Our river survey crews measure flow by towing a Doppler current profiler across the stream from a bank, bridge or launch. We need a tethered, unpowered trimaran to carry it.

1. Volume: 150 boats a year.
2. Payload: 7 kg of profiler and battery. The profiler is ours: 4.3 kg, 203 mm in diameter, 170 mm from mounting face to transducer face. It hangs from six M6 threads on a 180 mm circle, at 67.5, 112.5 and 157.5° either side of its cable. It must look straight down from keel depth.
3. Currents up to 5 m/s, with snags and shallows. A snatch on the tether reaches 1 kN.
4. Mass ready to launch: 22 kg, for a two-person lift.
5. Rigged width: at most 1.4 m, for our slipways and paths.
6. Packed for the van: at most 1.75 m long and 0.65 m wide. Rigging, packing, lifting out the profiler and changing the battery must need no tools.
7. Electronics compartment: IP67 when shut. Expect silt, sun and cold water.
8. Supply: 12 V, 40 hours at 2 W (profiler 1.5 W, radio 0.5 W).
9. Serial data by radio to the operator, up to 200 m away.
10. A sealed outlet with 12 V, 0.5 A and serial data for an occasional positioning receiver.
11. Cost: at most €1,600 in parts and labour per boat, without profiler, radio and battery. All tooling together: at most €40,000.

**Design reasoning**

**Three hulls in 650 mm**

The packed width decides the layout. For 22 kg and fast water I want long, slim hulls: a centre hull 1,520 long and about 335 wide, and outriggers about 188 wide. Side by side they measure 335 + 2 × 188 = 711 mm, so folding the outriggers back against the centre hull cannot work. Taking them off would fit, but leaves loose parts on a river bank. I fold them down and under instead.

The hinges lie along the boat at 222 mm from the centre line, 176 above the keel. For a folded outrigger to pass under the keel, its centre line must be at least 176 + 94 = 270 from the hinge. I choose 311, which leaves about 41 mm and puts the outriggers at ±533. The rigged boat is then about 1,254 wide. Going out to the 1.4 m limit would lengthen the arms and load the hinges more. Folded, the outermost points are the arm knobs, 57 above the arm's axis: 2 × (222 + 57) = 558 mm.

Two cross beams would need two aligned hinges a side. I use one beam at x 482, ahead of the instrument, and an arm that bends aft along each outrigger. A flat diagonal brace, 32 × 6, runs from the arm to the instrument plate's knob. That is one hinge a side, which also helps the cost.

**Hulls from two moulds**

At 450 hulls a year, hand-laid glass fibre spends the cost target on labour, and injection moulds this long would break the tooling budget. Rotomoulded HDPE needs two simple moulds, because both outriggers come from the same one. It asks for an even skin, which I set at 4 mm, for draft and rounded corners, and for inserts bolted to flat lands in the mould. There are 24 blind M6 inserts a boat, so none of their screws opens a leak. Mouldings scatter by about 1%. The frame tray's screws are 196 apart, so each may be 1 mm out both ways, or 1.4 diagonally; its 9 mm holes give 1.5. The arms' outer screws sit in slots with 1 mm each way.

The profiler hangs in an open well, 210 across at its waist, which leaves 3.5 mm all round. A 20 mm spacer under the plate puts its mounting face at 172, so its transducer face is 2 mm above the keel line. The plate is 6 mm phenolic laminate. Its 236 × 328 blank weighs about 0.65 kg, where aluminium would weigh 1.25. Two bayonet slots let it drop over the knobs and twist home through 21°.

**A snatch through the hinge**

The bridle pulls on an eye on each arm, at y ±300. A 1 kN snatch with the legs at 45° puts 1,000 / (2 cos 45°) = 710 N on each. That bends the crossbar's tongue with about 80 N m. The weakest section is across the plunger hole: (30 − 6.1) × 18² / 6 = 1,290 mm³, which the plunger's ramp and the chamfers cut to about 1,040, so about 77 MPa. 6061-T6 yields at 240.

The harder case is one slack leg. Then 1,000 N × (300 − 182) mm = 118 N m, or about 113 MPa at the same hole. Where the bar is welded to the tray it is 22 thick, because welding softens it. There, at y 123, mortises for the tray's tenons leave about 1,930 mm³, and 1,000 N × (300 − 123) mm = 177 N m gives 92 MPa. Welded 6061 yields at about 105. That sets the eyes' place: further out, at y ±393, 270 N m would put 140 MPa on the weld. The braces share the load too, but how much a pull test must show.

A spring plunger alone would lock the arm level but leave play, and would not hold it folded. I add a hand lever that presses the bar against the fork's forward cheek through a square-shanked bush. A square fits its pocket at 0 and at 90°, so it locks both positions. Three turns at 1.25 mm pitch lift it 3.75 mm, clear of the 3.5 mm pocket. The fork's slot floor is the stop at both ends. No hand-worked thread runs in aluminium.

The arms are 30 × 3 tube in 6061, bent once. Crossbar, forks and bosses are milled, and the tray and braces laser-cut. None needs a mould of its own, which suits 150 a year.

**Fins that give way**

The boat needs fins to track, but they reach 168 below the keel. Down, they also make it about 1.95 m long. Each therefore pivots at the stern, kicks up over a snag, and folds right over into a groove in the outrigger's deck. Packed length is then about 1.54 m.

I size them for 6 m/s, a margin on 5. A stiff fin yawed 14° would take roughly 18 kPa × 0.03 m² × 0.5 = 270 N, some 65 N m at the pivot. So I let it bend: acetal, 14 thick at the root and 6 in the blade, which sheds load. I estimate 12 N m is left at the root.

A bolt clamped straight on acetal goes slack as the plastic creeps. Five disc springs, squeezed 1.5 mm in all, press with 1,300 N; 0.1 mm of creep costs about 7% of that squeeze. With 15 mm from the pivot to the root's edge they hold the joint shut to 19 N m. The fin slips at about 5 N m, so 10 N at its tip lifts it. It then stays up until a hand sets it down. That spares the joint latches that silt could jam, but leaves open whether the boat still tracks with one fin up. A tow must show it; if it doesn't, the fin needs a cord that pulls it down again.

**Dry, wired and reachable**

A bought 8-inch screw hatch gives a 204 mm opening for the battery, a 12 V, 10 Ah lithium iron phosphate block. Routed foam wedges it, and a strap lifts it out. The hatch ring sits on sponge, drawn down to tapped strips under the skin. Membrane plugs let all three hulls breathe.

The supply runs through a 4 A fuse and a deck switch to the profiler socket, the capped receiver socket and the radio. All wiring stays in the centre hull or on its deck, so none crosses a hinge. A deck aerial would be one more hole to seal and one more thing to snag, so the aerial stands inside the plastic hull.

Order matters most at the hatch. The 220 mm foam liners for the radio pass the 226 mm hull opening but not the ring, so they go in before it. Then come the ring, the battery blocks and the loom; then frame, arms, outriggers, profiler and braces; the battery, lid and bridle come last. The deck cable's loop lies on the hatch and is lifted aside to open it.

**Check against the brief**

- 150 a year: met with two hull moulds; the outriggers' one makes 300 a year, about six a week, and rotomoulding can make several a day.
- Profiler fit, 7 kg payload and keel depth: met; the transducer face is 2 mm above the keel line, and at 75 mm of draught the hulls displace about 35 litres, against some 25 kg with the full 7 aboard.
- 5 m/s: to be tested. I estimate 27 MPa at the fin's bore, against a fatigue strength of about 30.
- 1 kN snatch: met by these sums in bar and fork with a level tether, even on one eye, but missed at the weld with a slanting one, and not shown for the eye's ring. Besides the weld and the plunger hole, two places are critical. The fork's forward cheek, 38 × 12, takes up to 1,000 N × (300 − 222) mm = 78 N m across the pivot stud's 9 mm bore, or about 112 MPa; with the eyes at y ±393 it would be 245, more than it yields at. The eye's ring sees an estimated 192 MPa against a yield of at least 205. That is too close for an estimate. The weld passes only narrowly, and a tether slanting up to a bridge bends the bar upward as well. That way the weld's section is about 3,170 mm³, and 177 N m gives 56 MPa. At 30°, with one leg slack, the weld sees 92 cos 30° + 56 sin 30° = 108 MPa, just over its yield. The bar must become 24 thick there, which brings this to about 91. The pull test must cover ring and weld, level and slanting; a ring that yields needs a thicker eye. A narrow bridle may steer worse, which a tow at 5 m/s must show.
- 22 kg: missed. My estimate is 23.5 kg, although the battery is about 1.2 kg lighter than a lead-acid one. The other 1.5 must come out of the hulls' 4 mm skin. They weigh 9.4 kg, so it may be 4 × (9.4 − 1.5) / 9.4 = 3.36 mm at most, say 3.3. Its stiffness then has to be tested, and the foam that rests on it recut. That leaves next to nothing to spare on an estimate, so the first boat must be weighed.
- Rigged width: met, 1,254 mm.
- Packed size: met, about 1.54 m by 558 mm.
- No tools: met, with knobs, levers, plungers, hand-turned plugs and a screw lid. A folded arm can open 3° until its lever is tight.
- IP67: to be tested.
- Silt, sun and cold water: not shown. The hulls' HDPE needs ageing data, and hinges and fins a trial in cold, silty water.
- 40 hours: 12 × 10 / 2 = 60 h, so met with a new battery at its rated capacity. Cold and age may take a third of that, and a run in cold water must show that they take less. With the receiver drawing 6 W more it falls to about 15 h. A lead-acid block of the same size holds 7.2 Ah, or 43 h, and cold water can cost more than that 8% margin. The lithium one needs a charger of its own, and must not be charged below freezing.
- Radio at 200 m: to be tested, as the aerial sits low, close to the water.
- Receiver outlet: met for power and data, as all loads together draw about 0.7 A through a 4 A fuse and 5 A pins, and it has its own serial pair; its seal is to be tested with the hull.
- Cost and tooling: not costed; quotes must be set against the €1,600 and €40,000 before release. The shared outrigger mould, single hinges, sheet and bar parts and bought fittings serve it.

Not yet in the model that follows:

- A thinner skin: it holds up the release, as the 22 kg depend on it.
- A crossbar 24 thick at the weld: so does this, and it adds about 55 g.

design.py (build123d, millimetres) builds the pieces and their assembly, and ends with product, the parts list, where each made piece names the folder of its shop programs. Its other words: bodies: what moves as one, the first standing still; joins: how the copies of a body hold; joints: a tree, each at 0 in the pose drawn; stops: copies that meet at the end of a range; followers: pushed along until they touch; springs: their two ends; cables: drawn only; order: each copy with the way it comes from, and how far; show: about six seconds of the product at work; stands: false if it is held, hung or bolted down; yearly: how many are made in a year; spec: the ratings, loads, sizes and flows of such a product; tools: tool points with their payload; balances: it walks, flies, swims or balances; harnesses: wires and cables with their ends, holds and runs, cut to length. Part 1 of 3:

FILE: design.py
"""Tethered trimaran that carries a Doppler current profiler across rivers."""

import functools
import math

from build123d import *


# Sizes are in boat coordinates: x aft from the centre bow, y to starboard, z up from the centre keel.
PORT, STARBOARD = SIDES = (-1, 1)
KEEL_Z = 168  # afloat: the fin tips reach this far under the keel

# Hulls
WALL = 4  # rotomoulded skin
KNUCKLE_R, EDGE_R, FLOOR_R = 8, 6, 3
CHINE_HARDNESS, KEEL_SHARE = 3.5, 0.03
# Lines: x, keel z, chine y, chine z, sheer y, sheer z, crown z, fullness of the deck. Keels and chines
CENTRE_LINES = [
    (0, 104, 14, 126, 22, 155, 190, 0.6),
    (100, 50, 39, 88, 58, 141, 195, 0.5),
    (200, 22, 69, 66, 91, 133, 199, 0.45),
    (330, 6, 104, 50, 122, 128, 204, 0.45),
    (460, 1, 128, 42, 144, 125, 207, 0.55),
    (600, 0, 147, 39, 160, 122, 203, 0.7),
    (750, 0, 155, 37, 167, 117, 186, 0.8),
    (900, 0, 156, 36, 167, 112, 166, 0.85),
    (1100, 3, 149, 34, 158, 102, 148, 0.8),
    (1300, 8, 140, 32, 146, 93, 131, 0.75),
    (1520, 13, 129, 31, 133, 85, 114, 0.75),
]
OUTRIGGER_LINES = [
    (98, 68, 12, 84, 19, 103, 132, 0.65),
    (200, 38, 27, 58, 38, 93, 138, 0.6),
    (300, 21, 44, 46, 55, 87, 144, 0.6),
    (400, 13, 59, 40, 69, 83, 149, 0.6),
    (550, 9, 75, 35, 84, 80, 153, 0.6),
    (700, 8, 83, 33, 90, 79, 153, 0.6),
    (900, 8, 86, 31, 93, 77, 149, 0.6),
    (1100, 9, 87, 30, 93, 75, 143, 0.55),
    (1300, 10, 85, 29, 91, 72, 136, 0.45),
    (1508, 12, 82, 29, 87, 69, 127, 0.35),
]
CENTRE_NOSE, OUTRIGGER_NOSE = 34, 30
OUTRIGGER_Y = 533
STEP_X, FLAT_Z = 466, 157  # the foredeck steps down to the flat that carries the frame
WELL_X, WELL_D, WELL_WAIST, WELL_DRAFT = 606, 210, 120, 1  # open well for instruments to 203 across
HATCH_X, SEAT_Z, SEAT_D, SEAT_DRAFT, SEAT_R = 901, 163, 282, 15, 5
RECESS_X, RECESS_Z, RECESS_DRAFT, RIB_Y, RIB_END = 1440, 99, 12, (28, 66), 1506
STERN_INSERT_X, STERN_INSERT_Y = (1461, 1493), 93
PAD_X, PAD_L, PAD_W, PAD_Z, PAD_DRAFT = 739, 254, 94, 172, 14
GROOVE_X, GROOVE_W = 934, 36
POCKET_X, POCKET_W, POCKET_Z, POCKET_DRAFT, POCKET_R = 1436, 96, 68, 2, 14
VENT_Y, VENT_D = -31, 8
BREATHER_AT = (707, 72)  # the centre hull's vent plug, sheltered by the instrument plate
INSERT_FLATS, INSERT_L, INSERT_FOOT, INSERT_CHAMFER, INSERT_THREAD = 10, 14, (14, 4), 2, 12.5  # moulded in: the hexagon takes torque, the foot pull
INSERT_PAD = 12  # the mould's flat land, on which an insert is bolted

# Frame
M4_CLEAR, M4_SINK, M6_COARSE, M6_CLEAR, M6_RUN, M8_RUN, WASHER_T = 4.5, 8.96, 7, 6.6, 6.4, 8.4, 1.6
BAR_X, BAR_T, BAR_H, BAR_R, ARM_Z = 482, 18, 30, 16, 176
BAR_BACK, BAR_STEP_R = 4, 3  # thicker between its tongues, where the weld softens it
PIVOT_Y, PLUNGER_Y, PLUNGER_L, PLUNGER_THREAD = 222, 182, 38, 30
LEVER_L, LEVER_D, LEVER_Z, LEVER_HUB = 72, 21, 28, 25
LEVER_THREAD, LEVER_TURNS = 16, 11  # a brass bush, which holds the stud by 1.7 diameters
PIVOT_D, PIVOT_PITCH, PIVOT_BORE, SLEEVE_D, SLEEVE_L, SLEEVE_SUNK, KNURL_TIGHT = 8, 1.25, 8.2, 12, 13, 1, 0.05
# The pivot is a stud, knurled into the forward cheek: the arm swings on its plain shank, and stays on with the lever taken off
STUD_SEAT, STUD_HEAD, STUD_THREAD = 9, (14, 2.5), 16
SET_SCREW_D, SET_SCREW_L = 4, 8
# The clamp bush's square shank keys the fork to the tongue, level or folded; three turns of the lever let its spring lift it out
SQUARE, SQUARE_R, SQUARE_DEEP, BUSH_PLAY, BUSH_LEAD, LEVER_SLACK = 18, 3.2, 3.5, 0.3, 0.3, 3 * 360
BUSH_SHANK, BUSH_FLANGE, SPRING_BORE, SPRING_SEAT = 12, (24, 3), 11.5, 8.5
SPRING_D, SPRING_WIRE, SPRING_COILS, SPRING_FREE = 11, 1, 3, 16.5
SPRING_L = SPRING_SEAT + BAR_T - SQUARE_DEEP - SLEEVE_SUNK - SLEEVE_L
PIN_D, PIN_HOLE, PIN_TRAVEL, PLUNGER_D, PLUNGER_GAP = 6, 6.1, 6, 10, 1.5  # the lock nut sets the gap to the crossbar
RAMP_DEEP, RAMP_ANGLE, RAMP_SPAN = 5, 30, (180, 188)  # leads the plunger in as the arm comes level
FORK_W, FORK_IN, FORK_OUT, FORK_R, SEAM_LEG = 38, 50, 41, 8, 3
# With the lever slack, the outrigger's weight twists the fork: its anodised cheeks meet the tongue while stud and clamp bush are still free
CHEEK_T, SLOT_PLAY, SLOT_R = 12, 0.2, 2  # the forward cheek takes the tow
SLOT_FORE, BAR_CHAMFER = CHEEK_T - FORK_W / 2, SLOT_R + 0.5
BAR_FORE, BAR_AFT = BAR_X + SLOT_FORE, BAR_X + SLOT_FORE + BAR_T  # the tongue's faces
BUSH_X = BAR_AFT - SQUARE_DEEP + BUSH_SHANK
LEVER_X = BUSH_X + BUSH_FLANGE[1]
STUD_L = round(LEVER_X + LEVER_TURNS * PIVOT_PITCH - BAR_X + FORK_W / 2)
SLOT_END = BAR_H / 2 + 0.05  # the slot's floor is the stop at both ends of the fold
SPIGOT_D, SPIGOT_L = 23.8, 20
DOWEL_D, DOWEL_L, DOWEL_AT = 5, 12, 11  # clocks the fork in the tube, from below
TUBE_D, TUBE_WALL, BEND_R, ARM_END = 30, 3, 125, 867
TUBE_ROOT = PIVOT_Y + FORK_OUT + SEAM_LEG
ARM_SCREW_X, ARM_SINK, EYE_Y = (637, 702, 767), 11, 300  # further out, a snatch on one eye would overload the crossbar's weld
ARM_FLOAT = 1  # each way, at the outer screws: the moulding's sizes stray by 1%
# An M8 eye bolt at 10 N m clamps with 6 kN; with the whole 1 kN on one eye, its seat takes 16 N m, and would rock at 50
CRUSH_D, CRUSH_SHORT = 12, 0.1  # the eye's collar seats its saddle on the tube, and then lands on a pressed sleeve
SADDLE_D, SADDLE_BORE, SADDLE_T, SADDLE_SKIRT = 20, 12.2, 2, 3.5
CRUSH_L = TUBE_D + SADDLE_T - CRUSH_SHORT
BOSS_X, BOSS_D = 833, 25
BOSS_SKIRT, BOSS_HOLE = 6, 16  # coped to the tube; its steel nut goes in from below, through both walls
TRAY_T, TRAY_R, TRAY_W, FLANGE_W, TRAY_Z, TRAY_END, TRAY_TAB = 4, 5, 246, 338, 192, 726, 220
TRAY_HOLE, TRAY_PITCH, TRAY_CORNER, BREATHER_HOLE = 208, 196, 16, 22  # under the plate
TRAY_SCREW_HOLE = 9  # 1.5 of float on each insert
TENON_H, TENON_L, TENON_PLAY, MORTISE_L, MORTISE_DEEP = 10, 2, 0.5, 15, 2.5  # the tray's walls locate the crossbar
TRAY_NUT_HOLE, TRAY_NUT_SHANK, TRAY_NUT_HEAD = 10, 3.7, (15, 4)
PLATE_L, PLATE_W, PLATE_T, PLATE_R = 236, 328, 6, 18
GAP_X, GAP_W, GAP_R = -66, 76, 24  # opening for the profiler's plug, from the plate's middle
KNOB_Y, TWIST, KEYHOLE_D, BAYONET_W = 148, 21, 46, 7
BOLT_CIRCLE, BOLT_ANGLES = 180, (67.5, 112.5, 157.5)  # the profiler's M6 pattern
LANYARD_AT = (-98, 0)  # a spare hole, for a safety cable
SPACER_T, SPACER_R = 20, 105
BRACE_W, BRACE_T = 32, 6
PLATE_Z = TRAY_Z + PLATE_T
BRACE_L = math.hypot(BOSS_X - WELL_X, OUTRIGGER_Y - KNOB_Y)
BRACE_SWING = math.degrees(math.atan2(OUTRIGGER_Y - KNOB_Y, WELL_X - BOSS_X))
BRACE_RANGE = 360 - math.degrees((BRACE_W / 2 + 3) / BRACE_L)  # on round, until its back meets the plate knob's stud
FRICTION_T, FRICTION_SQUEEZE = 1.5, 0.25  # rubber washers under the braces; with its knob at 1.5 N m a brace slips at 3.5 N m
BOSS_HEAD = PLATE_Z - FRICTION_T + FRICTION_SQUEEZE - ARM_Z - TUBE_D / 2

# Fins
# The thin, swept blade bends and sheds its side load: 14 degrees of yaw at 6 m/s put 12 N m on its thick root: 27 MPa at the bore, 21 in the notch
FIN_X, FIN_Z, FIN_DROP, FIN_ROOT_R = 1520, 103, 32, 17
FIN_T, FIN_ROOT_T, FIN_TAPER, FIN_EDGE_R = 6, 14, (30, 105), 2  # it thins between these distances from the pivot
# corners of the blade from its pivot: along, across, radius
FIN_OUTLINE = [(82, -37, 90), (436, -52, 70), (514, 20, 14), (400, 29, 400), (50, 23, 200), (-25, 17, FIN_ROOT_R)]
FIN_STOWED = FIN_DROP + 180.8  # it lies on the groove's floor
STOP_AT, STOP_D, STOP_L = (9, -23), 8, 16
NOTCH_R, NOTCH_FLANK = 6, 24  # under the stop screw's head
BRACKET_T, BRACKET_R, BRACKET_X, BRACKET_END, BRACKET_W = 5, 6.5, 1444, 1501, 45
BRACKET_SCREWS = [(1453, 16.5), (1453, 37.5), (1490, 37.5)]
# corners of the cheek from the pivot: aft, up, radius
CHEEK_OUTLINE = [(2, -32, 6), (19, -32, 6), (19, 31, 18), (BRACKET_X - FIN_X, -18, 4)]
# The pivot is a greased bush that passes through the cheek. Screw and lock nut are tight on it at 7 N m, and its flange so squeezes the disc springs by 1.5.
# Their 1300 N hold the root on the bare cheek up to 19 N m of side load; it slips at 5 N m, and a stream of 6 m/s lifts it with 1.9
FIN_BORE, FIN_PLAY, FIN_FLANGE, FIN_WASHER_T = 10, 0.1, (20, 2.5), 1.5
DISC_D, DISC_BORE, DISC_T, DISC_H, DISCS = 20, 10.2, 1.1, 1.25, 5  # in series, as fitted; free height 1.55
FIN_Y, FIN_FLANGE_Y = -BRACKET_T / 2, BRACKET_T / 2 + DISCS * DISC_H  # the blade's starboard face, and the underside of the bush's flange

# Deck fittings
HATCH_HOLE, RING_D, RING_T, RING_SKIRT, RING_CIRCLE, RING_SCREWS = 226, 272, 8, 14, 248, 6  # 8 inch deck plate
LID_D, LID_T, LID_RIM, LID_THREAD, LID_PITCH, LID_DEPTH = 222, 3, 4, 204, 4, 18
GASKET_T, GASKET_SQUEEZE, RING_SCREW_L = 4, 1.3, 30  # closed-cell sponge: 0.06 MPa, 170 N a screw
BACKING_W, BACKING_T, BACKING_ARC = 16, 6, 96  # three tapped strips hold the skin flat under it
LIP_R, LIP_W, LIP_GROOVE, LIP_RISE = 106.5, 4, 3, 0.4  # free, the seal's lip stands 1.5 proud: the lid bends it with 0.1 N/mm, and shuts with 2 N m
SCREW_SEAL, GPS_SEAL, SOCKET_SEAL = (4.5, 1), (18, 1.5), (22, 1.5)  # O-rings: bore, cord
SEAL_WIDE, SEAL_DEEP = 1.35, 0.8  # their grooves, in cords
SCREW_SEAL_Z = (sum(SCREW_SEAL) - M4_SINK + math.sqrt(2) * SEAL_DEEP * SCREW_SEAL[1]) / 2
RING_Z = SEAT_Z + GASKET_T - GASKET_SQUEEZE
HANDLE_FORE, HANDLE_AFT, HANDLE_TILT, HANDLE_END = (618, 151, 137), (939, 155, 124), 49, (44, 30, 5)
HANDLE_HOLE, HANDLE_SLEEVE_D, HANDLE_SLEEVE_L = 9.7, 10, 4  # each screw is tight on steel at 3 N m, with the rubber squeezed by a fifth
SWITCH_AT, SWITCH_HOLE = (764, -108), 12.2  # M12 bush
GPS_AT, GPS_HOLE, GPS_SOCKET = (750, -71), 16.2, (16, 4)  # M16 bulkhead socket, 4 pins
SOCKET_AT, SOCKET_HOLE, DECK_SOCKET = (756, 92), 20.2, (20, 7)  # M20 bulkhead socket, 7 pins
# One plate under the deck takes both sockets by their flats, so that neither turns, and their nuts bear on it
SOCKET_FLAT, KEY_PLAY, KEY_FLOAT, KEY_W, KEY_T, KEY_BOW, PANEL_NUT_T = 1.25, 0.2, 1, 32, 4, 15, 5  # the port hole is a slot, as the deck swells in the sun
SWITCH_H, SWITCH_TAB, SWITCH_TABS, SOCKET_L, LEAD_L = 20, 8, (-9.5, 0), 15, 4  # below the deck
TOGGLE_Z, TOGGLE_THROW, BOOT_SQUEEZE = 4, 26, 0.7  # the boot's foot seals on the deck
GLAND_L, GLAND_Z, PLUG_L = 50, 21, 60

# Profiler and electrics
PROFILER_D, PROFILER_Z, CAP_T, HOUSING_D, HOUSING_L, HEAD_L, BEAM_ANGLE = 203, TRAY_Z - SPACER_T, 16, 168, 104, 50, 20
CABLE_D, CABLE_Z, CLAMP_X, CLAMP_L, CLAMP_W, CLAMP_H = 8.5, 10, 92, 26, 46, 13
CLAMP_BORE = CABLE_D - 0.8  # it bites into the jacket
BATTERY_X, BATTERY_Z, BATTERY = 880, 34, (65, 151, 94)  # 12 V 10 Ah block
TAB_X, TAB_Y, TAB_Z = 22, -58, 4
FOAM_T, FOAM_GRIP = 25, 2
LOBE_Z, LOBE_H, LOBE_SQUEEZE = (106, 62), 12, 4  # they press the battery with 70 N from each end
CHOCK_W, CHOCK_T, CHOCK_Z, CHOCK_R = 140, 50, 19, 6  # a snatch throws the battery against a chock with 55 N, 13 kPa
LID_PAD_D, LID_PAD_T = 44, 45
STRAP_W, STRAP_T, STRAP_LOOP = 25, 1.2, (55, 20)
FUSE_X, FUSE_Y, FUSE_Z, FUSE_D, FUSE_L = 895, 110, 118, 14, 60  # its cap stands clear of the foam
CLIP_D, CLIP_W, CLIP_T, CLIP_REACH, CLIPPED = 5, 10, 1.2, 10.5, (2, 1)  # on the free ends of two of the hatch ring's screws
MODEM_X, MODEM_Z, MODEM = 1053, 60, (130, 84, 40)
MODEM_SOCKET_Y, MODEM_SOCKET_L = 20, 10
LINER_W, LINERS = 220, 3
AERIAL_Y, AERIAL_Z, AERIAL_D, AERIAL_L, AERIAL_ELBOW = -97, 47, 10, 82, 16  # upright, and outboard of battery and profiler
AERIAL_X = MODEM_X + FOAM_T / 2

# Bridle
ROPE_D, SWAGE_L, CRIMP_PITCH, CRIMP_W = 5, 20, 10, 4
EYE_R, EYE_WIRE, EYE_OUT, EYE_L = 11.5, 7, 18, 50  # 136 MPa at the ring's root in a snatch, and 192 with one leg slack
EYE_SEAT_X = BAR_X - TUBE_D / 2 - SADDLE_T
APEX, APEX_WAY, LOOP_L = (132, 10, 358), (-0.55, 0, 0.83), 100
LEG_WAYS = {PORT: (-0.6, 0.75, 0.3), STARBOARD: (-0.9, -0.25, 0.35)}
HOOK_L, HOOK_WIRE, HOOK_WIDE, HOOK_EYE, HOOK_LOW, HOOK_TIP = 80, 8, 40, 12, 13.2, 44  # DIN 5299 D

LOW, HIGH = (Align.CENTER, Align.CENTER, Align.MIN), (Align.CENTER, Align.CENTER, Align.MAX)


def tan(degrees):
    return math.tan(math.radians(degrees))


def polar(radius, degrees):
    return radius * math.cos(math.radians(degrees)), radius * math.sin(math.radians(degrees))


def facing(point, z_dir, x_dir=None):
    return Location(Plane(point, x_dir=x_dir, z_dir=z_dir))


def handle_place(side):
    """Midway between a handle's screws, with y outboard."""
    fore, aft = (Vector(x, side * y, z) for x, y, z in (HANDLE_FORE, HANDLE_AFT))
    along = (aft - fore).normalized() * side
    return facing((fore + aft) / 2, along.cross(Vector(0, side, 0)), along)


HANDLE_SPAN = math.dist(HANDLE_FORE, HANDLE_AFT)
HANDLE_ENDS = [Pos(end * HANDLE_SPAN / 2) * Rot(-HANDLE_TILT, 0, 0) for end in SIDES]
HANDLE_SEATS = [handle_place(side) * end for side in SIDES for end in HANDLE_ENDS]
TRAY_SEATS = [Pos(WELL_X + end * TRAY_PITCH / 2, side * TRAY_PITCH / 2, FLAT_Z) for side in SIDES for end in SIDES]
STERN_SEATS = [Pos(x, side * STERN_INSERT_Y, RECESS_Z) for side in SIDES for x in STERN_INSERT_X]
BRACKET_SEATS = [Pos(x, y, POCKET_Z) for x, y in BRACKET_SCREWS]
CENTRE_INSERTS = TRAY_SEATS + STERN_SEATS + HANDLE_SEATS
OUTRIGGER_INSERTS = [Pos(x, 0, ARM_Z - TUBE_D / 2) for x in ARM_SCREW_X] + BRACKET_SEATS
RING_HOLES = [polar(RING_CIRCLE / 2, 360 / RING_SCREWS * (k + 0.5)) for k in range(RING_SCREWS)]
BACKING_HOLES = [polar(RING_CIRCLE / 2, side * 180 / RING_SCREWS) for side in SIDES]
BACKING_TURNS = range(0, 360, 720 // RING_SCREWS)
PROFILER_BOLTS = [polar(BOLT_CIRCLE / 2, side * angle) for side in SIDES for angle in BOLT_ANGLES]
DECK_HOLES = [(SWITCH_AT, SWITCH_HOLE), (GPS_AT, GPS_HOLE), (SOCKET_AT, SOCKET_HOLE)]


def outline(corners):
    """A face through corners (x, y, radius)."""
    with BuildSketch() as face:
        turn = sum(a[0] * b[1] - a[1] * b[0] for a, b in zip(corners, corners[1:] + corners[:1]))
        Polygon(*[c[:2] for c in corners[::1 if turn > 0 else -1]], align=None)
        for x, y, *radius in corners:
            if any(radius):
                fillet(face.vertices().sort_by_distance((x, y, 0))[0], radius[0])
    return face.sketch


def turned(corners):
    """A body of revolution about z through corners (r, z, radius)."""
    with BuildPart() as body:
        revolve(Plane.XZ * outline(corners), Axis.Z)
    return body.part


def hexagon(across_flats, z, height):
    """A hexagon with its corners chamfered."""
    r, cut = across_flats / 2, across_flats * 0.06
    with BuildPart() as body:
        with BuildSketch(Plane.XY.offset(z)):
            RegularPolygon(r, 6, major_radius=False)
        extrude(amount=height)
        add(turned([(0, z), (0.98 * r, z), (1.2 * r, z + cut), (1.2 * r, z + height - cut), (0.98 * r, z + height), (0, z + height)]), mode=Mode.INTERSECT)
    return body.part


# ---------------------------------------------------------------- hulls


def station(lines, x):
    """The faired lines at x."""
    k = max(0, min(len(lines) - 2, sum(row[0] <= x for row in lines) - 1))
    ends = [(lines[max(i - 1, 0)], lines[min(i + 1, len(lines) - 1)]) for i in (k, k + 1)]
    rates = [[(q - p) / (b[0] - a[0]) for p, q in zip(a, b)] for a, b in ends]
    h = lines[k + 1][0] - lines[k][0]
    t = (x - lines[k][0]) / h
    return [(1 + 2 * t) * (1 - t) ** 2 * a + t * (1 - t) ** 2 * h * p + t * t * (3 - 2 * t) * b + t * t * (t - 1) * h * q
            for a, b, p, q in zip(lines[k], lines[k + 1], *rates)]


def hull_section(lines, x, inset, shrink=1):
    """V bottom, chine, knuckle and crowned deck at x, inset from the outer skin."""
    _, keel, chine_y, chine_z, sheer_y, sheer_z, crown, fullness = station(lines, x)
    rake = (lines[0][1] - lines[1][1]) / (lines[1][0] - lines[0][0]) * max(0, 1 - (x - lines[0][0]) / 150)
    keel += 1.7 * inset * rake ** 2  # the wall stays even along the raked stem
    r, middle = KNUCKLE_R, Vector(x, 0, sheer_z)
    sheer = (x, sheer_y - r, sheer_z)

    def spots(core, count):
        ways = [core % (i / count) for i in range(count + 1)]
        return [(middle + (core @ (i / count) + Vector(0, w.Z, -w.Y) * (r - inset) - middle) * shrink, w) for i, w in enumerate(ways)]

    def to_port(run):
        return [(Vector(p.X, -p.Y, p.Z), Vector(0, w.Y, -w.Z)) for p, w in run[::-1]]

    def curve(run):
        points, ways = zip(*run)
        bulge = 1 / math.cos(math.radians(ways[0].get_angle(ways[1])) / 4) ** 2 if len(run) == 2 else 1
        leads = [ways[0] * (points[1] - points[0]).length * bulge, ways[-1] * (points[-1] - points[-2]).length * bulge]
        return Edge.make_spline(list(points), leads, parameters=list(range(len(run))), scale=False)

    bottom = spots(Edge.make_bezier((x, KEEL_SHARE * (sheer_y - r), keel + r + 1), (x, chine_y - r, chine_z + r / 2), sheer, weights=[1, CHINE_HARDNESS, 1]), 12)
    deck = spots(Edge.make_bezier(sheer, (x, fullness * (sheer_y - r), crown - r), (x, 0, crown - r)), 5)
    deck += to_port(deck)[1:]
    port = to_port(bottom)
    return Wire([curve(run) for run in (bottom, [bottom[-1], deck[0]], deck, [deck[-1], port[0]], port, [port[-1], bottom[0]])])


def bare_hull(lines, nose, inset):
    """The hull from its rounded stem to the transom."""
    start, end, count = lines[0][0] + nose, lines[-1][0] + 30, 21
    places = [(start - (nose - inset) * math.cos(a), math.sin(a)) for a in map(math.radians, (8, 18, 29, 41, 55, 71, 90))]
    places += [(start + (end - start) * (0.15 * i / count + 0.85 * (i / count) ** 1.8), 1) for i in range(1, count + 1)]
    with BuildPart() as hull:
        add(Solid.make_loft([hull_section(lines, x, inset, shrink) for x, shrink in places]))
        split(bisect_by=Plane.YZ.offset(lines[-1][0] - inset), keep=Keep.BOTTOM)
    return hull.part


def creases(part, keep):
    """The sharp edges of a part whose middles pass the test keep."""
    sides = {}
    for face in part.faces():
        for edge in face.edges():
            sides.setdefault(edge, []).append(face)
    return [e for e, f in sides.items() if len(f) == 2 and keep(e @ 0.5) and f[0].normal_at(e @ 0.5).get_angle(f[1].normal_at(e @ 0.5)) > 4]


def hollow(half, floor, height, draft, corner_r, inset):
    """A drafted pocket, open at the top, with a rounded floor edge."""
    with BuildPart() as room:
        with BuildSketch(Plane.XY.offset(floor - inset)) as plan:
            Polygon(*[(x, -y) for x, y in half], *half[::-1], align=None)
            fillet(plan.vertices(), corner_r)
            if inset:
                offset(amount=inset * tan(45 - draft / 2))
        extrude(amount=height, taper=-draft)
        fillet(room.edges().group_by(Axis.Z)[0], FLOOR_R + inset)
    return room.part


@functools.cache
def centre_form(inset):
    """The centre hull as a solid: its outside, or with inset = WALL the room within."""
    stern, edge_r = CENTRE_LINES[-1][0], max(EDGE_R - inset, 2.5)
    with BuildPart() as form:
        add(bare_hull(CENTRE_LINES, CENTRE_NOSE, inset))
        # step and flat
        with BuildSketch(Plane.XZ) as step:
            x, z = STEP_X - inset * tan(40), FLAT_Z - inset
            Polygon((x, z), (stern, z), (stern, z + 80), (x - 80 * tan(10), z + 80), align=None)
            fillet(step.vertices().group_by(Axis.Y)[0].sort_by(Axis.X)[0], 8 + inset)
        extrude(amount=200, both=True, mode=Mode.SUBTRACT)
        fillet(creases(form.part, lambda p: 100 < p.X < RECESS_X), edge_r)
        # hatch boss
        with Locations((HATCH_X, 0, SEAT_Z - inset)):
            r = SEAT_D / 2 - inset * tan(45 - SEAT_DRAFT / 2)
            Cone(r + 40 * tan(SEAT_DRAFT), r, 40, align=HIGH, rotation=(0, 0, 180))
        fillet(creases(form.part, lambda p: math.hypot(p.X - HATCH_X, p.Y) < r + 15 and p.Z < SEAT_Z - inset - 1), 2 + inset)
        if not inset:
            fillet(creases(form.part, lambda p: abs(p.Z - SEAT_Z) < 0.01), SEAT_R)
        # instrument well
        with Locations((WELL_X, 0, WELL_WAIST)):
            r = WELL_D / 2 + inset
            Cone(r, r + 150 * tan(WELL_DRAFT), 150, align=LOW, mode=Mode.SUBTRACT, rotation=(0, 0, 90))
            Cone(r + 150 * tan(WELL_DRAFT), r, 150, align=HIGH, mode=Mode.SUBTRACT, rotation=(0, 0, 90))
        fillet(creases(form.part, lambda p: math.hypot(p.X - WELL_X, p.Y) < r + 5), edge_r)
        # three stern recesses, with two ribs between them
        half = [(RECESS_X, RIB_Y[0]), (RIB_END, RIB_Y[0]), (RIB_END, RIB_Y[1]), (RECESS_X, RIB_Y[1]), (RECESS_X, 170), (stern + 40, 170)]
        add(hollow(half, RECESS_Z, 34, RECESS_DRAFT, 16, inset), mode=Mode.SUBTRACT)
        fillet(creases(form.part, lambda p: p.X > RECESS_X - 30), EDGE_R - inset)
        # flat seats for the handles
        seat = hollow([(-HANDLE_END[0] / 2 - 3, HANDLE_END[1] / 2 + 1), (HANDLE_END[0] / 2 + 3, HANDLE_END[1] / 2 + 1)], 0, 6, HANDLE_TILT + 1, 10, inset)
        add([place * seat for place in HANDLE_SEATS], mode=Mode.SUBTRACT)
    return form.part


@functools.cache
def outrigger_form(inset):
    """An outrigger as a solid: its outside, or with inset = WALL the room within."""
    stern = OUTRIGGER_LINES[-1][0]
    with BuildPart() as form:
        add(bare_hull(OUTRIGGER_LINES, OUTRIGGER_NOSE, inset))
        # pad with the arm's seat
        less = inset * tan(45 - PAD_DRAFT / 2)
        with BuildSketch(Plane((PAD_X, 0, PAD_Z - inset), z_dir=(0, 0, -1), x_dir=(1, 0, 0))):
            RectangleRounded(PAD_L - 2 * less, PAD_W - 2 * less, 12 - less)
        extrude(amount=70, taper=-PAD_DRAFT)
        fillet(creases(form.part, lambda p: abs(p.X - PAD_X) < PAD_L and p.Z < PAD_Z - 10), EDGE_R + inset)
        fillet(form.edges().group_by(Axis.Z)[-1], EDGE_R - inset)
        with Locations((PAD_X, 0, ARM_Z)):
            Cylinder(TUBE_D / 2 + inset, PAD_L + 60, rotation=(0, -90, 0), mode=Mode.SUBTRACT)
        # groove that stows the fin, and the pocket for its bracket
        half = [(GROOVE_X, GROOVE_W / 2), (POCKET_X, GROOVE_W / 2), (POCKET_X, POCKET_W / 2), (stern + 40, POCKET_W / 2)]
        add(hollow(half, POCKET_Z, 95, POCKET_DRAFT, POCKET_R, inset), mode=Mode.SUBTRACT)
        fillet(creases(form.part, lambda p: p.X > GROOVE_X - 20), EDGE_R - inset)
    return form.part


def insert_form():
    """An insert's outside; its top lies flush in its seat, at z = 0."""
    with BuildPart() as form:
        with BuildSketch(Plane.XY.offset(-INSERT_L)):
            RegularPolygon(INSERT_FLATS / 2, 6, major_radius=False)
        extrude(amount=INSERT_L)
        with Locations((0, 0, -INSERT_L)):
            Cylinder(INSERT_FOOT[0] / 2, INSERT_FOOT[1], align=LOW)
        chamfer(form.edges().group_by(Axis.Z)[0], INSERT_CHAMFER)
    return form.part


def insert_pad():
    """The mould's land over an insert, which leaves a flat spot in a hollow seat."""
    with BuildPart() as pad:
        Cylinder(INSERT_PAD / 2, 2, align=LOW)
    return pad.part


@functools.cache
def moulding(form):
    """A hull as it leaves the mould: an even skin, which also covers each insert."""
    inserts = CENTRE_INSERTS if form is centre_form else OUTRIGGER_INSERTS
    r, foot, depth, shoulder = INSERT_FLATS / 2 + WALL + 0.5, INSERT_FOOT[0] / 2 + WALL, INSERT_L + WALL, INSERT_FOOT[1] - INSERT_L
    flank = [(r, -WALL - 1.2), (r + 2.2, 1 - WALL), (r + 2.2, -0.5)] if form is centre_form else [(r, -0.5)]
    cover = turned([(0, -depth), (foot, -depth, WALL + 2.5), (foot, shoulder + 1.5), (r, shoulder + 3.5), *flank, (0, -0.5)])
    insert = insert_form() + insert_pad()
    with BuildPart() as room:
        add(form(WALL))
        add([place * cover for place in inserts], mode=Mode.SUBTRACT)
    with BuildPart() as skin:
        add(form(0))
        add([place * insert for place in inserts], mode=Mode.SUBTRACT)
        add(room.part, mode=Mode.SUBTRACT)
    return skin.part


def make_centre_hull():
    with BuildPart() as hull:
        add(moulding(centre_form))
        with BuildSketch(Plane((HATCH_X, 0, SEAT_Z + 1))):
            Circle(HATCH_HOLE / 2)
            with Locations(RING_HOLES):
                Circle(M4_CLEAR / 2)
        extrude(amount=-WALL - 2, mode=Mode.SUBTRACT)
        with BuildSketch(Plane.XY.offset(FLAT_Z + 1)):
            for place, d in (*DECK_HOLES, (BREATHER_AT, VENT_D)):
                with Locations(place):
                    Circle(d / 2)
        extrude(amount=-WALL - 2, mode=Mode.SUBTRACT)
    return hull.part


def make_outrigger():
    with BuildPart() as hull:
        add(moulding(outrigger_form))
        with Locations((PAD_X, VENT_Y, PAD_Z + 1)):
            Cylinder(VENT_D / 2, WALL + 2, align=HIGH, mode=Mode.SUBTRACT)
    return hull.part


# ---------------------------------------------------------------- frame


def crossbar_outline():
    """Square upper corners stop the arms at level; round lower ones let them fold."""
    end, h = PIVOT_Y + BAR_H / 2, BAR_H / 2
    return outline([(-end, -h, BAR_R), (end, -h, BAR_R), (end, h), (-end, h)])


def square_outline(play=0):
    with BuildSketch() as square:
        RectangleRounded(SQUARE - play, SQUARE - play, SQUARE_R)
    return square.sketch


def mortise_outline():
    with BuildSketch() as mortise:
        SlotOverall(MORTISE_L, TRAY_T + TENON_PLAY, rotation=90)
    return mortise.sketch


def plunger_ramp():
    """A scallop along x, RAMP_DEEP below z = 0."""
    length, rise = RAMP_SPAN[1] - RAMP_SPAN[0], RAMP_DEEP + 0.5
    r = rise / tan(RAMP_ANGLE)
    with BuildPart() as ramp:
        extrude(Plane.YZ * outline([(0, -RAMP_DEEP), (r, 0.5), (-r, 0.5)]), amount=length / 2, both=True)
        for end in SIDES:
            revolve(Plane.YZ.offset(end * length / 2) * outline([(0, -RAMP_DEEP), (-end * r, 0.5), (0, 0.5)]), Axis((end * length / 2, 0, 0), (0, 0, 1)), 180)
    return ramp.part


def make_crossbar():
    pivots = [(side * PIVOT_Y, 0) for side in SIDES]
    with BuildPart() as bar:
        extrude(crossbar_outline(), amount=-BAR_T)
        chamfer(bar.edges().filter_by(Plane.XY), BAR_CHAMFER)
        with Locations((0, 0, -BAR_T / 2)):
            Box(2 * PLUNGER_Y, BAR_H, BAR_T / 2, align=HIGH)
            Box(FLANGE_W, BAR_H, BAR_T / 2 + BAR_BACK, align=HIGH)
        fillet([bar.edges().sort_by_distance((side * FLANGE_W / 2, 0, -BAR_T))[0] for side in SIDES], BAR_STEP_R)
        with Locations((0, 0, -BAR_T)), GridLocations(2 * PLUNGER_Y, BAR_H + 2, 2, 2):  # the aft chamfers run out before the steps
            Cone(BAR_CHAMFER + 1, 0, BAR_CHAMFER + 1, align=LOW, mode=Mode.SUBTRACT)
        for y, d in ((PIVOT_Y, SLEEVE_D), (PLUNGER_Y, PIN_HOLE)):
            with Locations([(side * y, 0) for side in SIDES]):
                CounterSinkHole(d / 2, d / 2 + 0.5, counter_sink_angle=90)
        with BuildSketch(Plane.XY.offset(-BAR_T)), Locations(pivots):
            add(square_outline())
        extrude(amount=SQUARE_DEEP, mode=Mode.SUBTRACT)
        with BuildSketch(Plane.XY.offset(-BAR_T - BAR_BACK)), GridLocations(TRAY_W - TRAY_T, 0, 2, 1):
            add(mortise_outline())
        extrude(amount=MORTISE_DEEP, mode=Mode.SUBTRACT)
        add([Pos(side * sum(RAMP_SPAN) / 2, BAR_H / 2) * plunger_ramp() for side in SIDES], mode=Mode.SUBTRACT)
        with Locations([facing((x, BAR_H / 2, SLOT_FORE), (0, 1, 0)) for x, _ in pivots]):
            Cylinder(SET_SCREW_D / 2, BAR_H / 2, align=HIGH, mode=Mode.SUBTRACT)  # M4
    return bar.part


def knurled_sleeve(bore, d, length):
    r = (d + KNURL_TIGHT) / 2
    return turned([(bore / 2, 0), (r, 0), (r, length - 0.5), (r - 0.5, length), (bore / 2, length)])


def make_pivot_sleeve():
    return knurled_sleeve(PIVOT_BORE, SLEEVE_D, SLEEVE_L)


def make_crush_sleeve():
    return knurled_sleeve(M8_RUN, CRUSH_D, CRUSH_L)


def stud_profile():
    """Radii and heights of the pivot stud, from its tip to the rim of its head, which bears at z = 0."""
    r, seat = PIVOT_D / 2, (STUD_SEAT + KNURL_TIGHT) / 2
    return [(r - 0.8, -STUD_L), (r, 0.8 - STUD_L), (r, 1 - CHEEK_T), (seat, 2 - CHEEK_T), (seat, 0), (STUD_HEAD[0] / 2, 0)]


def make_pivot_stud():
    """The lever's pull draws it home."""
    r, top = STUD_HEAD[0] / 2, STUD_HEAD[1]
    return turned([(0, -STUD_L), *stud_profile(), (r, top), (0, top)])  # M8 at its tip


def flanged(bore, d, length, flange_d, flange_t):
    """A bush with its flange above z = 0 and its shank below."""
    r = d / 2
    return turned([(bore / 2, -length), (r - 0.5, -length), (r, 0.5 - length), (r, 0), (flange_d / 2, 0), (flange_d / 2, flange_t), (bore / 2, flange_t)])


def make_clamp_bush():
    """Slides in the fork's aft cheek and into the tongue's pocket: through it the lever presses the crossbar against the forward cheek."""
    with BuildPart() as bush:
        extrude(square_outline(BUSH_PLAY), amount=-BUSH_SHANK)
        chamfer(bush.edges().group_by(Axis.Z)[0], BUSH_LEAD)
        Cylinder(BUSH_FLANGE[0] / 2, BUSH_FLANGE[1], align=LOW)
        Hole(PIVOT_BORE / 2)
        with Locations((0, 0, -BUSH_SHANK)):
            Cylinder(SPRING_BORE / 2, SPRING_SEAT, align=LOW, mode=Mode.SUBTRACT)
    return bush.part


def make_bush_spring():
    return washer(SPRING_D - 2 * SPRING_WIRE, SPRING_D, SPRING_L)


def make_tray_nut():
    """Knurled, and pressed into the tray's flange or a brace boss from below, so that the knob draws it home."""
    return flanged(6, TRAY_NUT_HOLE + KNURL_TIGHT, TRAY_NUT_SHANK, *TRAY_NUT_HEAD)  # M6 through


def make_tray():
    """Hat section: the floor lies on the deck, the flanges carry the instrument plate. Origin: under the floor, on the well's axis."""
    wall, edge, top, t, r = TRAY_W / 2, FLANGE_W / 2, TRAY_Z - FLAT_Z, TRAY_T, TRAY_R
    under = [(wall, 0, r + t), (wall, top - t, r), (edge, top - t, 0)]
    over = [(edge, top, 0), (wall - t, top, r + t), (wall - t, t, r)]
    front, back, ledge = BAR_AFT + BAR_BACK - WELL_X, TRAY_END - WELL_X, BAR_T + BAR_BACK
    with BuildPart() as tray:
        extrude(Plane.YZ.offset(front) * outline(under + over + [(-y, z, q) for y, z, q in (under + over)[::-1]]), amount=back - front)
        extrude(outline([(front, -edge), (back, -edge, TRAY_CORNER), (back, edge, TRAY_CORNER), (front, edge)]), amount=top, mode=Mode.INTERSECT)
        with Locations((front - ledge / 2, 0, 0)):  # ledge for the crossbar
            Box(ledge, TRAY_TAB, t, align=LOW)
        with Locations([(front - TENON_L / 2, side * (wall - t / 2), ARM_Z - FLAT_Z) for side in SIDES]):
            Box(TENON_L, t, TENON_H)
        Hole(TRAY_HOLE / 2)
        with GridLocations(TRAY_PITCH, TRAY_PITCH, 2, 2):
            Hole(TRAY_SCREW_HOLE / 2)
        with Locations((BREATHER_AT[0] - WELL_X, BREATHER_AT[1])):
            Hole(BREATHER_HOLE / 2)
        with Locations([(0, side * KNOB_Y) for side in SIDES]):
            Hole(TRAY_NUT_HOLE / 2)
    return tray.part


def fork_outline():
    h = FORK_W / 2
    return outline([(-FORK_IN, -h, FORK_R), (FORK_OUT, -h), (FORK_OUT, h), (-FORK_IN, h, FORK_R)])


def fork_slot_outline():
    mouth, aft = -FORK_IN - 12, SLOT_FORE + BAR_T + SLOT_PLAY
    return outline([(mouth, SLOT_FORE), (SLOT_END, SLOT_FORE, SLOT_R), (SLOT_END, aft, SLOT_R), (mouth, aft)])


def make_fork():
    """Origin on the pivot, x outboard, z aft. The tube butts on a neck, into which its seam blends."""
    r, end = SPIGOT_D / 2, SEAM_LEG + SPIGOT_L
    with BuildPart() as fork:
        extrude(fork_outline(), amount=FORK_W / 2, both=True)
        add(Plane.YZ.offset(FORK_OUT) * turned([(0, 0), (TUBE_D / 2 + SEAM_LEG, 0), (TUBE_D / 2, SEAM_LEG), (r, SEAM_LEG), (r, end - 1), (r - 1, end), (0, end)]))
        extrude(Plane.XZ * fork_slot_outline(), amount=FORK_W, both=True, mode=Mode.SUBTRACT)
        extrude(square_outline(), amount=FORK_W, mode=Mode.SUBTRACT)
        chamfer(fork.faces().sort_by(Axis.Z)[-1].inner_wires()[0].edges(), BUSH_LEAD)
        Cylinder(STUD_SEAT / 2, FORK_W, align=HIGH, mode=Mode.SUBTRACT)
        with Locations((PLUNGER_Y - PIVOT_Y, 0, 0)):
            Cylinder(PLUNGER_D / 2, FORK_W, align=HIGH, mode=Mode.SUBTRACT)  # M10 x 1
            Cylinder(PIN_D / 2, FORK_W, align=LOW, mode=Mode.SUBTRACT)  # silt leaves the plunger's hole by the aft cheek
        with Locations((FORK_OUT + SEAM_LEG + DOWEL_AT, 0, 0)):
            Cylinder(DOWEL_D / 2, FORK_W, rotation=(90, 0, 0), mode=Mode.SUBTRACT)
    return fork.part


def arm_tube(side):
    """Origin where the two legs' centre lines cross."""
    root, end, top = -side * (OUTRIGGER_Y - TUBE_ROOT), ARM_END - BAR_X, TUBE_D / 2
    sunk = [(M6_CLEAR / 2, -top - 1), (M6_CLEAR / 2, top - (ARM_SINK - M6_CLEAR) / 2), (ARM_SINK / 2 + 1, top + 1)]
    with BuildPart() as slot:
        extrude(Plane.YZ * outline(sunk + [(-y, z) for y, z in sunk[::-1]]), amount=ARM_FLOAT, both=True)
        for way in SIDES:
            half = outline([(0, -top - 1), *[(-way * y, z) for y, z in sunk], (0, top + 1)])
            revolve(Plane.YZ.offset(way * ARM_FLOAT) * half, Axis((way * ARM_FLOAT, 0, 0), (0, 0, 1)), 180)
    with BuildPart() as arm:
        with BuildLine():
            FilletPolyline((0, root), (0, 0), (end, 0), radius=BEND_R)
        with BuildSketch(Plane.XZ.offset(-root)):
            Circle(TUBE_D / 2)
            Circle(TUBE_D / 2 - TUBE_WALL, mode=Mode.SUBTRACT)
        sweep()
        with Locations((ARM_SCREW_X[1] - BAR_X, 0, top)):
            CounterSinkHole(M6_CLEAR / 2, ARM_SINK / 2, counter_sink_angle=90)
        add([Pos(x - BAR_X) * slot.part for x in ARM_SCREW_X[::2]], mode=Mode.SUBTRACT)
        with Locations((BOSS_X - BAR_X, 0, 0)):
            Cylinder(BOSS_HOLE / 2, TUBE_D + 2, mode=Mode.SUBTRACT)
        with Locations((0, side * (EYE_Y - OUTRIGGER_Y), 0)):
            Cylinder(CRUSH_D / 2, TUBE_D + 2, rotation=(0, 90, 0), mode=Mode.SUBTRACT)
        with Locations((0, root + side * DOWEL_AT, 0)):
            Cylinder(DOWEL_D / 2, TUBE_D, align=HIGH, mode=Mode.SUBTRACT)
    return arm.part


def make_port_arm():
    return arm_tube(PORT)


def make_starboard_arm():
    return arm_tube(STARBOARD)


def saddle(d, bore, thickness, skirt):
    """A round, flat seat, coped to a tube that lies along x with its crown at z = 0."""
    with BuildPart() as seat:
        with Locations((0, 0, thickness)):
            Cylinder(d / 2, thickness + skirt, align=HIGH)
            Hole(bore / 2)
        with Locations((0, 0, -TUBE_D / 2)):
            Cylinder(TUBE_D / 2, 2 * d, rotation=(0, 90, 0), mode=Mode.SUBTRACT)
    return seat.part


def make_eye_saddle():
    return saddle(SADDLE_D, SADDLE_BORE, SADDLE_T, SADDLE_SKIRT)


def make_brace_boss():
    with BuildPart() as boss:
        add(saddle(BOSS_D, TRAY_NUT_HOLE, BOSS_HEAD, BOSS_SKIRT))
        with Locations((0, 0, BOSS_HEAD - TRAY_T)):  # for the nut's head
            Cylinder(BOSS_HOLE / 2, TUBE_D / 2, align=HIGH, mode=Mode.SUBTRACT)
    return boss.part


def brace_outline():
    with BuildSketch() as brace:
        with Locations((BRACE_L / 2, 0)):
            SlotCenterToCenter(BRACE_L, BRACE_W)
        Circle(M6_RUN / 2, mode=Mode.SUBTRACT)
        with Locations((BRACE_L, BRACE_W / 2)):  # open slot: the plate knob stays in place
            SlotCenterToCenter(BRACE_W, BAYONET_W, rotation=90, mode=Mode.SUBTRACT)
        fillet(brace.vertices().filter_by(lambda v: v.X > BRACE_L / 2 and v.Y > BRACE_W / 4), 2)
    return brace.sketch


def make_brace():
    with BuildPart() as brace:
        extrude(brace_outline(), amount=BRACE_T / 2, both=True)
    return brace.part


def plate_outline():
    """The notches drop over the knobs: one lies aft of its stud, the other forward."""
    x, y, half = PLATE_L / 2, PLATE_W / 2, KEYHOLE_D / 2
    nx, ny = polar(KNOB_Y, TWIST - 90)
    notch = [(nx - half - 4, -y, 4), (nx - half + 1, ny + half - 2, 16), (nx + half - 1, ny + half - 2, 16), (nx + half + 8, -y, 4)]
    gap = [(x, -GAP_W / 2, 12), (GAP_X, -GAP_W / 2, GAP_R), (GAP_X, GAP_W / 2, GAP_R), (x, GAP_W / 2, 12)]
    return outline([(-x, -y, PLATE_R), *notch, (x, -y, PLATE_R), *gap, (x, y, PLATE_R), *[(-a, -b, r) for a, b, r in notch], (-x, y, PLATE_R)])


def make_instrument_plate():
    with BuildPart() as plate:
        with BuildSketch():
            add(plate_outline())
            for side in SIDES:  # bayonet slots
                with BuildLine(mode=Mode.PRIVATE):
                    way = CenterArc((0, 0), KNOB_Y, side * 90, TWIST)
                SlotArc(way, BAYONET_W, mode=Mode.SUBTRACT)
            with Locations(*PROFILER_BOLTS, LANYARD_AT):
                Circle(M6_CLEAR / 2, mode=Mode.SUBTRACT)
        extrude(amount=PLATE_T)
    return plate.part


def spacer_outline():
    """A horseshoe that lowers the profiler to the keel."""
    with BuildSketch() as spacer:
        Circle(SPACER_R)
        add(outline([(PLATE_L, -GAP_W / 2), (GAP_X, -GAP_W / 2, GAP_R), (GAP_X, GAP_W / 2, GAP_R), (PLATE_L, GAP_W / 2)]), mode=Mode.SUBTRACT)
        fillet(spacer.vertices().group_by(Axis.X)[-1], 4)
    return spacer.sketch


def make_plate_spacer():
    with BuildPart() as spacer:
        extrude(spacer_outline(), amount=SPACER_T)
        with Locations(PROFILER_BOLTS):
            Hole(M6_CLEAR / 2)
    return spacer.part


# ---------------------------------------------------------------- fins


def fin_outline():
    """The blade, with a round-bottomed notch that lands on the stop screw."""
    stop = Vector(STOP_AT).rotate(Axis.Z, FIN_DROP)
    inward = stop.normalized().rotate(Axis.Z, 90)
    apex = stop + inward * (STOP_D / 2 - NOTCH_R + NOTCH_R / math.sin(math.radians(NOTCH_FLANK)))
    heel, lip = apex - inward.rotate(Axis.Z, -NOTCH_FLANK) * 43, apex - inward.rotate(Axis.Z, NOTCH_FLANK) * 20
    return outline([(heel.X, heel.Y, FIN_ROOT_R), (apex.X, apex.Y, NOTCH_R), (lip.X, lip.Y, 5), *FIN_OUTLINE])


def fin_thickness(x):
    """The starboard face is flat; the port face falls from the root to the blade."""
    return FIN_ROOT_T + (FIN_T - FIN_ROOT_T) * min(max((x - FIN_TAPER[0]) / (FIN_TAPER[1] - FIN_TAPER[0]), 0), 1)


def make_fin():
    tip = max(FIN_OUTLINE)[0]
    waste = outline([*[(x, fin_thickness(x)) for x in (*FIN_TAPER, tip)], (tip, FIN_ROOT_T)])
    with BuildPart() as fin:
        extrude(fin_outline(), amount=FIN_ROOT_T)
        extrude(Plane.XZ * waste, amount=100, both=True, mode=Mode.SUBTRACT)
        fillet(creases(fin.part, lambda p: True), FIN_EDGE_R)
        Hole(FIN_BORE / 2)
    return fin.part


def make_fin_bush():
    return flanged(M6_RUN, FIN_BORE - FIN_PLAY, FIN_FLANGE_Y - FIN_Y + FIN_ROOT_T, *FIN_FLANGE)


def bracket_base_outline():
    """From the end of the bend outward; x from the pivot."""
    front, back, root = BRACKET_X - FIN_X, BRACKET_END - FIN_X, BRACKET_T / 2 + BRACKET_R
    return outline([(front, root), (back, root), (back, BRACKET_W, 8), (front, BRACKET_W, 8)])


def bracket_cheek_outline():
    """From the end of the bend upward, about the pivot."""
    root = POCKET_Z + BRACKET_T + BRACKET_R - FIN_Z
    return outline([(BRACKET_X - FIN_X, root), (BRACKET_END + BRACKET_T - FIN_X, root), *CHEEK_OUTLINE])


def make_fin_bracket():
    floor, outer = POCKET_Z - FIN_Z, BRACKET_R + BRACKET_T
    with BuildPart() as bracket:
        with BuildSketch(Plane.YZ.offset(BRACKET_X - FIN_X)):
            with Locations((BRACKET_T / 2 + BRACKET_R, floor + outer)):
                Circle(outer)
                Circle(BRACKET_R, mode=Mode.SUBTRACT)
                Rectangle(outer, outer, align=Align.MAX, mode=Mode.INTERSECT)
        extrude(amount=BRACKET_END - BRACKET_X)
        extrude(Plane.XY.offset(floor) * bracket_base_outline(), amount=BRACKET_T)
        extrude(Plane.XZ * bracket_cheek_outline(), amount=BRACKET_T / 2, both=True)
        with Locations([(x - FIN_X, y, floor) for x, y in BRACKET_SCREWS]):
            Hole(M6_COARSE / 2)
        with Locations(Plane.XZ):
            Hole(FIN_BORE / 2)
            with Locations(STOP_AT):
                Hole(6 / 2)  # M6
    return bracket.part


# ---------------------------------------------------------------- gasket and foam


def gasket_outline():
    with BuildSketch() as gasket:
        Circle(RING_D / 2 - 1)
        Circle(HATCH_HOLE / 2, mode=Mode.SUBTRACT)
        with Locations(RING_HOLES):
            Circle(M4_CLEAR / 2, mode=Mode.SUBTRACT)
    return gasket.sketch


def make_hatch_gasket():
    with BuildPart() as gasket:
        extrude(gasket_outline(), amount=GASKET_T)
    return gasket.part


def backing_outline():
    with BuildSketch() as strip:
        with BuildLine(mode=Mode.PRIVATE):
            way = CenterArc((0, 0), RING_CIRCLE / 2, -BACKING_ARC / 2, BACKING_ARC)
        SlotArc(way, BACKING_W)
    return strip.sketch


def make_backing_strip():
    with BuildPart() as strip:
        extrude(backing_outline(), amount=BACKING_T, dir=(0, 0, 1))
        with Locations(BACKING_HOLES):
            Hole(4 / 2)  # M4
    return strip.part

def socket_plate_outline():
    """Origin on the profiler's socket. It bows forward, between the hatch's boss and the well."""
    span = Vector(GPS_AT) - Vector(SOCKET_AT)
    with BuildSketch() as plate:
        with BuildLine(mode=Mode.PRIVATE):
            way = SagittaArc(span, (0, 0), KEY_BOW)
        SlotArc(way, KEY_W)
        for spot, thread, slack in (((0, 0), DECK_SOCKET[0], 0), (span, GPS_SOCKET[0], KEY_FLOAT)):
            with BuildSketch(mode=Mode.SUBTRACT), Locations(spot):
                Circle(thread / 2 + KEY_PLAY + slack)
                Rectangle(thread - 2 * SOCKET_FLAT + KEY_PLAY, KEY_W, mode=Mode.INTERSECT)
    return plate.sketch


def make_socket_plate():
    with BuildPart() as plate:
        extrude(socket_plate_outline(), amount=KEY_T, dir=(0, 0, 1))
    return plate.part


def chock_outline():
    """From the battery's middle. Forward, its hollow bears on the wall of the well; aft, its two horns bear on the modem's liner."""
    near, far, half = BATTERY[0] / 2 - FOAM_GRIP / 2, MODEM_X - BATTERY_X + FOAM_GRIP / 2, CHOCK_W / 2
    with BuildSketch() as chock:
        add(outline([(near, -half), (far, -half), (far, half), (near, half)]))
        with Locations((BATTERY_X - WELL_X, 0)):
            Circle(WELL_D / 2 + WALL, mode=Mode.SUBTRACT)
        fillet(chock.vertices(), CHOCK_R)
    return chock.sketch


def make_battery_chock():
    with BuildPart() as chock:
        extrude(chock_outline(), amount=CHOCK_T)
    return chock.part


def make_lid_pad():
    """Stuck under the middle of the lid, it holds the battery down."""
    with BuildPart() as pad:
        Cylinder(LID_PAD_D / 2, LID_PAD_T, align=LOW)
    return pad.part


def block_outline():
    """Follows the bilge; its ledge carries the battery and its lobes wedge it. The port blocks' keyholes grip the fuse holder."""
    tip = BATTERY[1] / 2 - LOBE_SQUEEZE
    side = tip + LOBE_H
    lobes = [(y, z + dz, 4) for z in LOBE_Z for y, dz in ((side, 17), (tip, 8), (tip, -8), (side, -17))]
    with BuildSketch() as block:
        add(outline([(40, 11, 3), (150, 39.5, 56), (165.5, 114, 6), (147.5, 135, 6), (side, 135, 6), *lobes, (side, BATTERY_Z, 3.5), (40, BATTERY_Z, 3)]))
        with Locations((FUSE_Y, FUSE_Z)):
            Circle((FUSE_D - FOAM_GRIP) / 2, mode=Mode.SUBTRACT)
            Rectangle(FUSE_D - 4, 20, align=(Align.CENTER, Align.MIN), mode=Mode.SUBTRACT)
    return block.sketch


def make_battery_block():
    with BuildPart() as block:
        extrude(block_outline(), amount=FOAM_T / 2, both=True)
    return block.part


def liner_outline():
    """The stack wedges between keel and deck, with a window for the modem and a slot for the aerial."""
    half = LINER_W / 2
    with BuildSketch() as liner:
        add(outline([(0, 6, 20), (half, 29.5, 5), (half, 132, 5), (0, 151.5, 480), (-half, 132, 5), (-half, 29.5, 5)]))
        with Locations((0, MODEM_Z + MODEM[2] / 2)):
            RectangleRounded(MODEM[1] - FOAM_GRIP, MODEM[2] - FOAM_GRIP, 4, mode=Mode.SUBTRACT)
        with Locations((AERIAL_Y, AERIAL_Z + AERIAL_L / 2)):
            SlotOverall(AERIAL_L - FOAM_GRIP, AERIAL_D - FOAM_GRIP, rotation=90, mode=Mode.SUBTRACT)
    return liner.sketch


def make_modem_liner():
    with BuildPart() as liner:
        extrude(liner_outline(), amount=FOAM_T)
    return liner.part


# ---------------------------------------------------------------- bought: fasteners


def shank(d, length, top=0):
    return [(0, -length), (0.4 * d, -length), (d / 2, 0.1 * d - length), (d / 2, top)]


def screw(corners, top, cross=0, socket=0):
    """A turned screw with a cross recess or a hexagon socket in its top."""
    with BuildPart() as body:
        add(turned(corners))
        with BuildSketch(Plane.XY.offset(top)):
            if cross:
                Rectangle(cross, cross / 5)
                Rectangle(cross / 5, cross)
            else:
                RegularPolygon(socket / 2, 6, major_radius=False)
        extrude(amount=-(0.35 * cross or 0.65 * socket), mode=Mode.SUBTRACT)
    return body.part


def pan_screw(length):
    return screw([*shank(6, length), (6, 0), (6, 2.07), (3.65, 4.6, 3), (0, 4.6)], 4.6, cross=6)  # ISO 7045 M6


def cap_screw(d, length, head, key):
    return screw([*shank(d, length), (head / 2, 0), (head / 2, 0.9 * d), (0.45 * head, d), (0, d)], d, socket=key)  # ISO 4762


def washer(bore, outside, thickness):
    return turned([(bore / 2, 0), (outside / 2, 0), (outside / 2, thickness), (bore / 2, thickness)])


def nut(d, across_flats, height, collar=0):
    with BuildPart() as body:
        add(hexagon(across_flats, 0, height))
        if collar:
            with Locations((0, 0, height)):
                Cone(0.47 * across_flats, 0.4 * across_flats, collar, align=LOW)
        Hole(d / 2)
    return body.part


def make_hull_screw():
    return pan_screw(16)


def make_handle_screw():
    return pan_screw(20)


def make_fin_screw():
    return pan_screw(40)


def make_arm_screw():
    return screw([*shank(6, 40, -2.5), (ARM_SINK / 2, 0), (3, 1.4, 4), (0, 1.4)], 1.4, cross=5.5)  # ISO 7047 M6


def make_ring_screw():
    """ISO 10642 M4, with a groove for its O-ring in the cone."""
    middle, cord = Vector(sum(SCREW_SEAL) / 2, SCREW_SEAL_Z), SCREW_SEAL[1]
    groove = [middle + Vector(a * SEAL_WIDE, b * SEAL_DEEP).rotate(Axis.Z, 45) * cord / 2 for a, b in ((-1, -1), (-1, 1), (1, 1), (1, -1))]
    return screw([*shank(4, RING_SCREW_L, 2 - M4_SINK / 2), *[(p.X, p.Y) for p in groove], (M4_SINK / 2, 0), (0, 0)], 0, socket=2.5)


def o_ring(bore, cord):
    with BuildPart() as seal:
        Torus((bore + cord) / 2, cord / 2)
    return seal.part


def seal_groove(bore, cord, z, way):
    """The corners, from the inside outward, of an O-ring's groove in the face at z."""
    r, half, floor = (bore + cord) / 2, SEAL_WIDE * cord / 2, z + way * SEAL_DEEP * cord
    return [(r - half, z), (r - half, floor), (r + half, floor), (r + half, z)]


def make_screw_seal():
    return o_ring(*SCREW_SEAL)


def make_profiler_screw():
    return cap_screw(6, 40, 10, 5)


def make_clamp_screw():
    return cap_screw(4, 16, 7, 3)


def make_stop_screw():
    with BuildPart() as stop:
        add(turned([*shank(6, 9), (STOP_D / 2, 0), (STOP_D / 2, STOP_L), (6.5, STOP_L), (6.5, STOP_L + 3.1, 1), (0, STOP_L + 3.1)]))  # DIN 923
        with Locations((0, 0, STOP_L + 3.1)):
            Box(14, 1.6, 3, mode=Mode.SUBTRACT)
    return stop.part


def make_washer():
    return washer(6.4, 12, WASHER_T)


def make_eye_washer():
    return washer(M8_RUN, 16, WASHER_T)


def make_wide_washer():
    return washer(6.4, 18, WASHER_T)


def make_fin_washer():
    return washer(M6_RUN, FIN_FLANGE[0], FIN_WASHER_T)


def make_handle_sleeve():
    return washer(M6_RUN, HANDLE_SLEEVE_D, HANDLE_SLEEVE_L)


def make_brace_washer():
    return washer(6.4, BOSS_D, FRICTION_T)


def make_disc_spring():
    return turned([(DISC_D / 2, 0), (DISC_D / 2, DISC_T), (DISC_BORE / 2, DISC_H), (DISC_BORE / 2, DISC_H - DISC_T)])


def make_set_screw():
    return screw([*shank(SET_SCREW_D, SET_SCREW_L), (0, 0)], 0, socket=2)  # ISO 4026


def make_fork_dowel():
    """Its grooves raise it over the size of its hole."""
    return turned([*shank(DOWEL_D + KNURL_TIGHT, DOWEL_L, -TUBE_WALL - 0.5), (DOWEL_D / 2, -TUBE_WALL), (DOWEL_D / 2, 0), (0, 0)])


def make_ring_washer():
    return washer(4.3, 9, 0.8)


def make_lock_washer():
    with BuildPart() as ring:
        add(washer(6.8, 11.8, WASHER_T))
        with Locations(Location((5.9, 0, WASHER_T / 2), (30, 0, 0))):
            Box(5.9, 0.4, 4 * WASHER_T, mode=Mode.SUBTRACT)
    return ring.part


def make_lock_nut():
    return nut(6, 10, 5.2, 1.8)


def make_eye_nut():
    return nut(8, 13, 6.8, 2.4)


def make_ring_nut():
    return nut(4, 7, 3.2, 1.8)


def make_stop_nut():
    return nut(6, 10, 3.2)


def make_plunger_nut():
    return nut(PLUNGER_D, 16, 5)


def make_insert():
    with BuildPart() as insert:
        add(insert_form())
        Cylinder(3, INSERT_THREAD, align=HIGH, mode=Mode.SUBTRACT)  # M6
    return insert.part


def make_vent_plug():
    r = VENT_D / 2 + 0.6
    return turned([(0, -10), (r - 1.2, -10), (r + 0.6, -WALL - 1), (r, -WALL - 0.3), (r, 0), (9, 0), (9, 9, 4), (0, 9)])


def make_eye_bolt():
    with BuildPart() as bolt:
        add(turned([*shank(8, EYE_L), (SADDLE_D / 2, 0), (SADDLE_D / 2, 2), (0, 7.5)]))
        with Locations((0, 0, EYE_OUT)):
            Torus(EYE_R, EYE_WIRE / 2, rotation=(90, 0, 0))
        fillet(creases(bolt.part, lambda p: p.Z > 2.1), 2)
    return bolt.part


# ---------------------------------------------------------------- bought: hand fittings


def make_knob():
    with BuildPart() as knob:
        add(turned([*shank(6, 20), (10, 0), (10, 14, 2), (18, 14, 1), (18, 29, 2), (0, 29)]))
        with Locations((0, 0, 13)), PolarLocations(19.8, 16):
            Cylinder(2.8, 20, align=LOW, mode=Mode.SUBTRACT)
        with Locations((0, 0, 29)):
            Cone(12.5, 14, 2.5, align=HIGH, mode=Mode.SUBTRACT)
    return knob.part
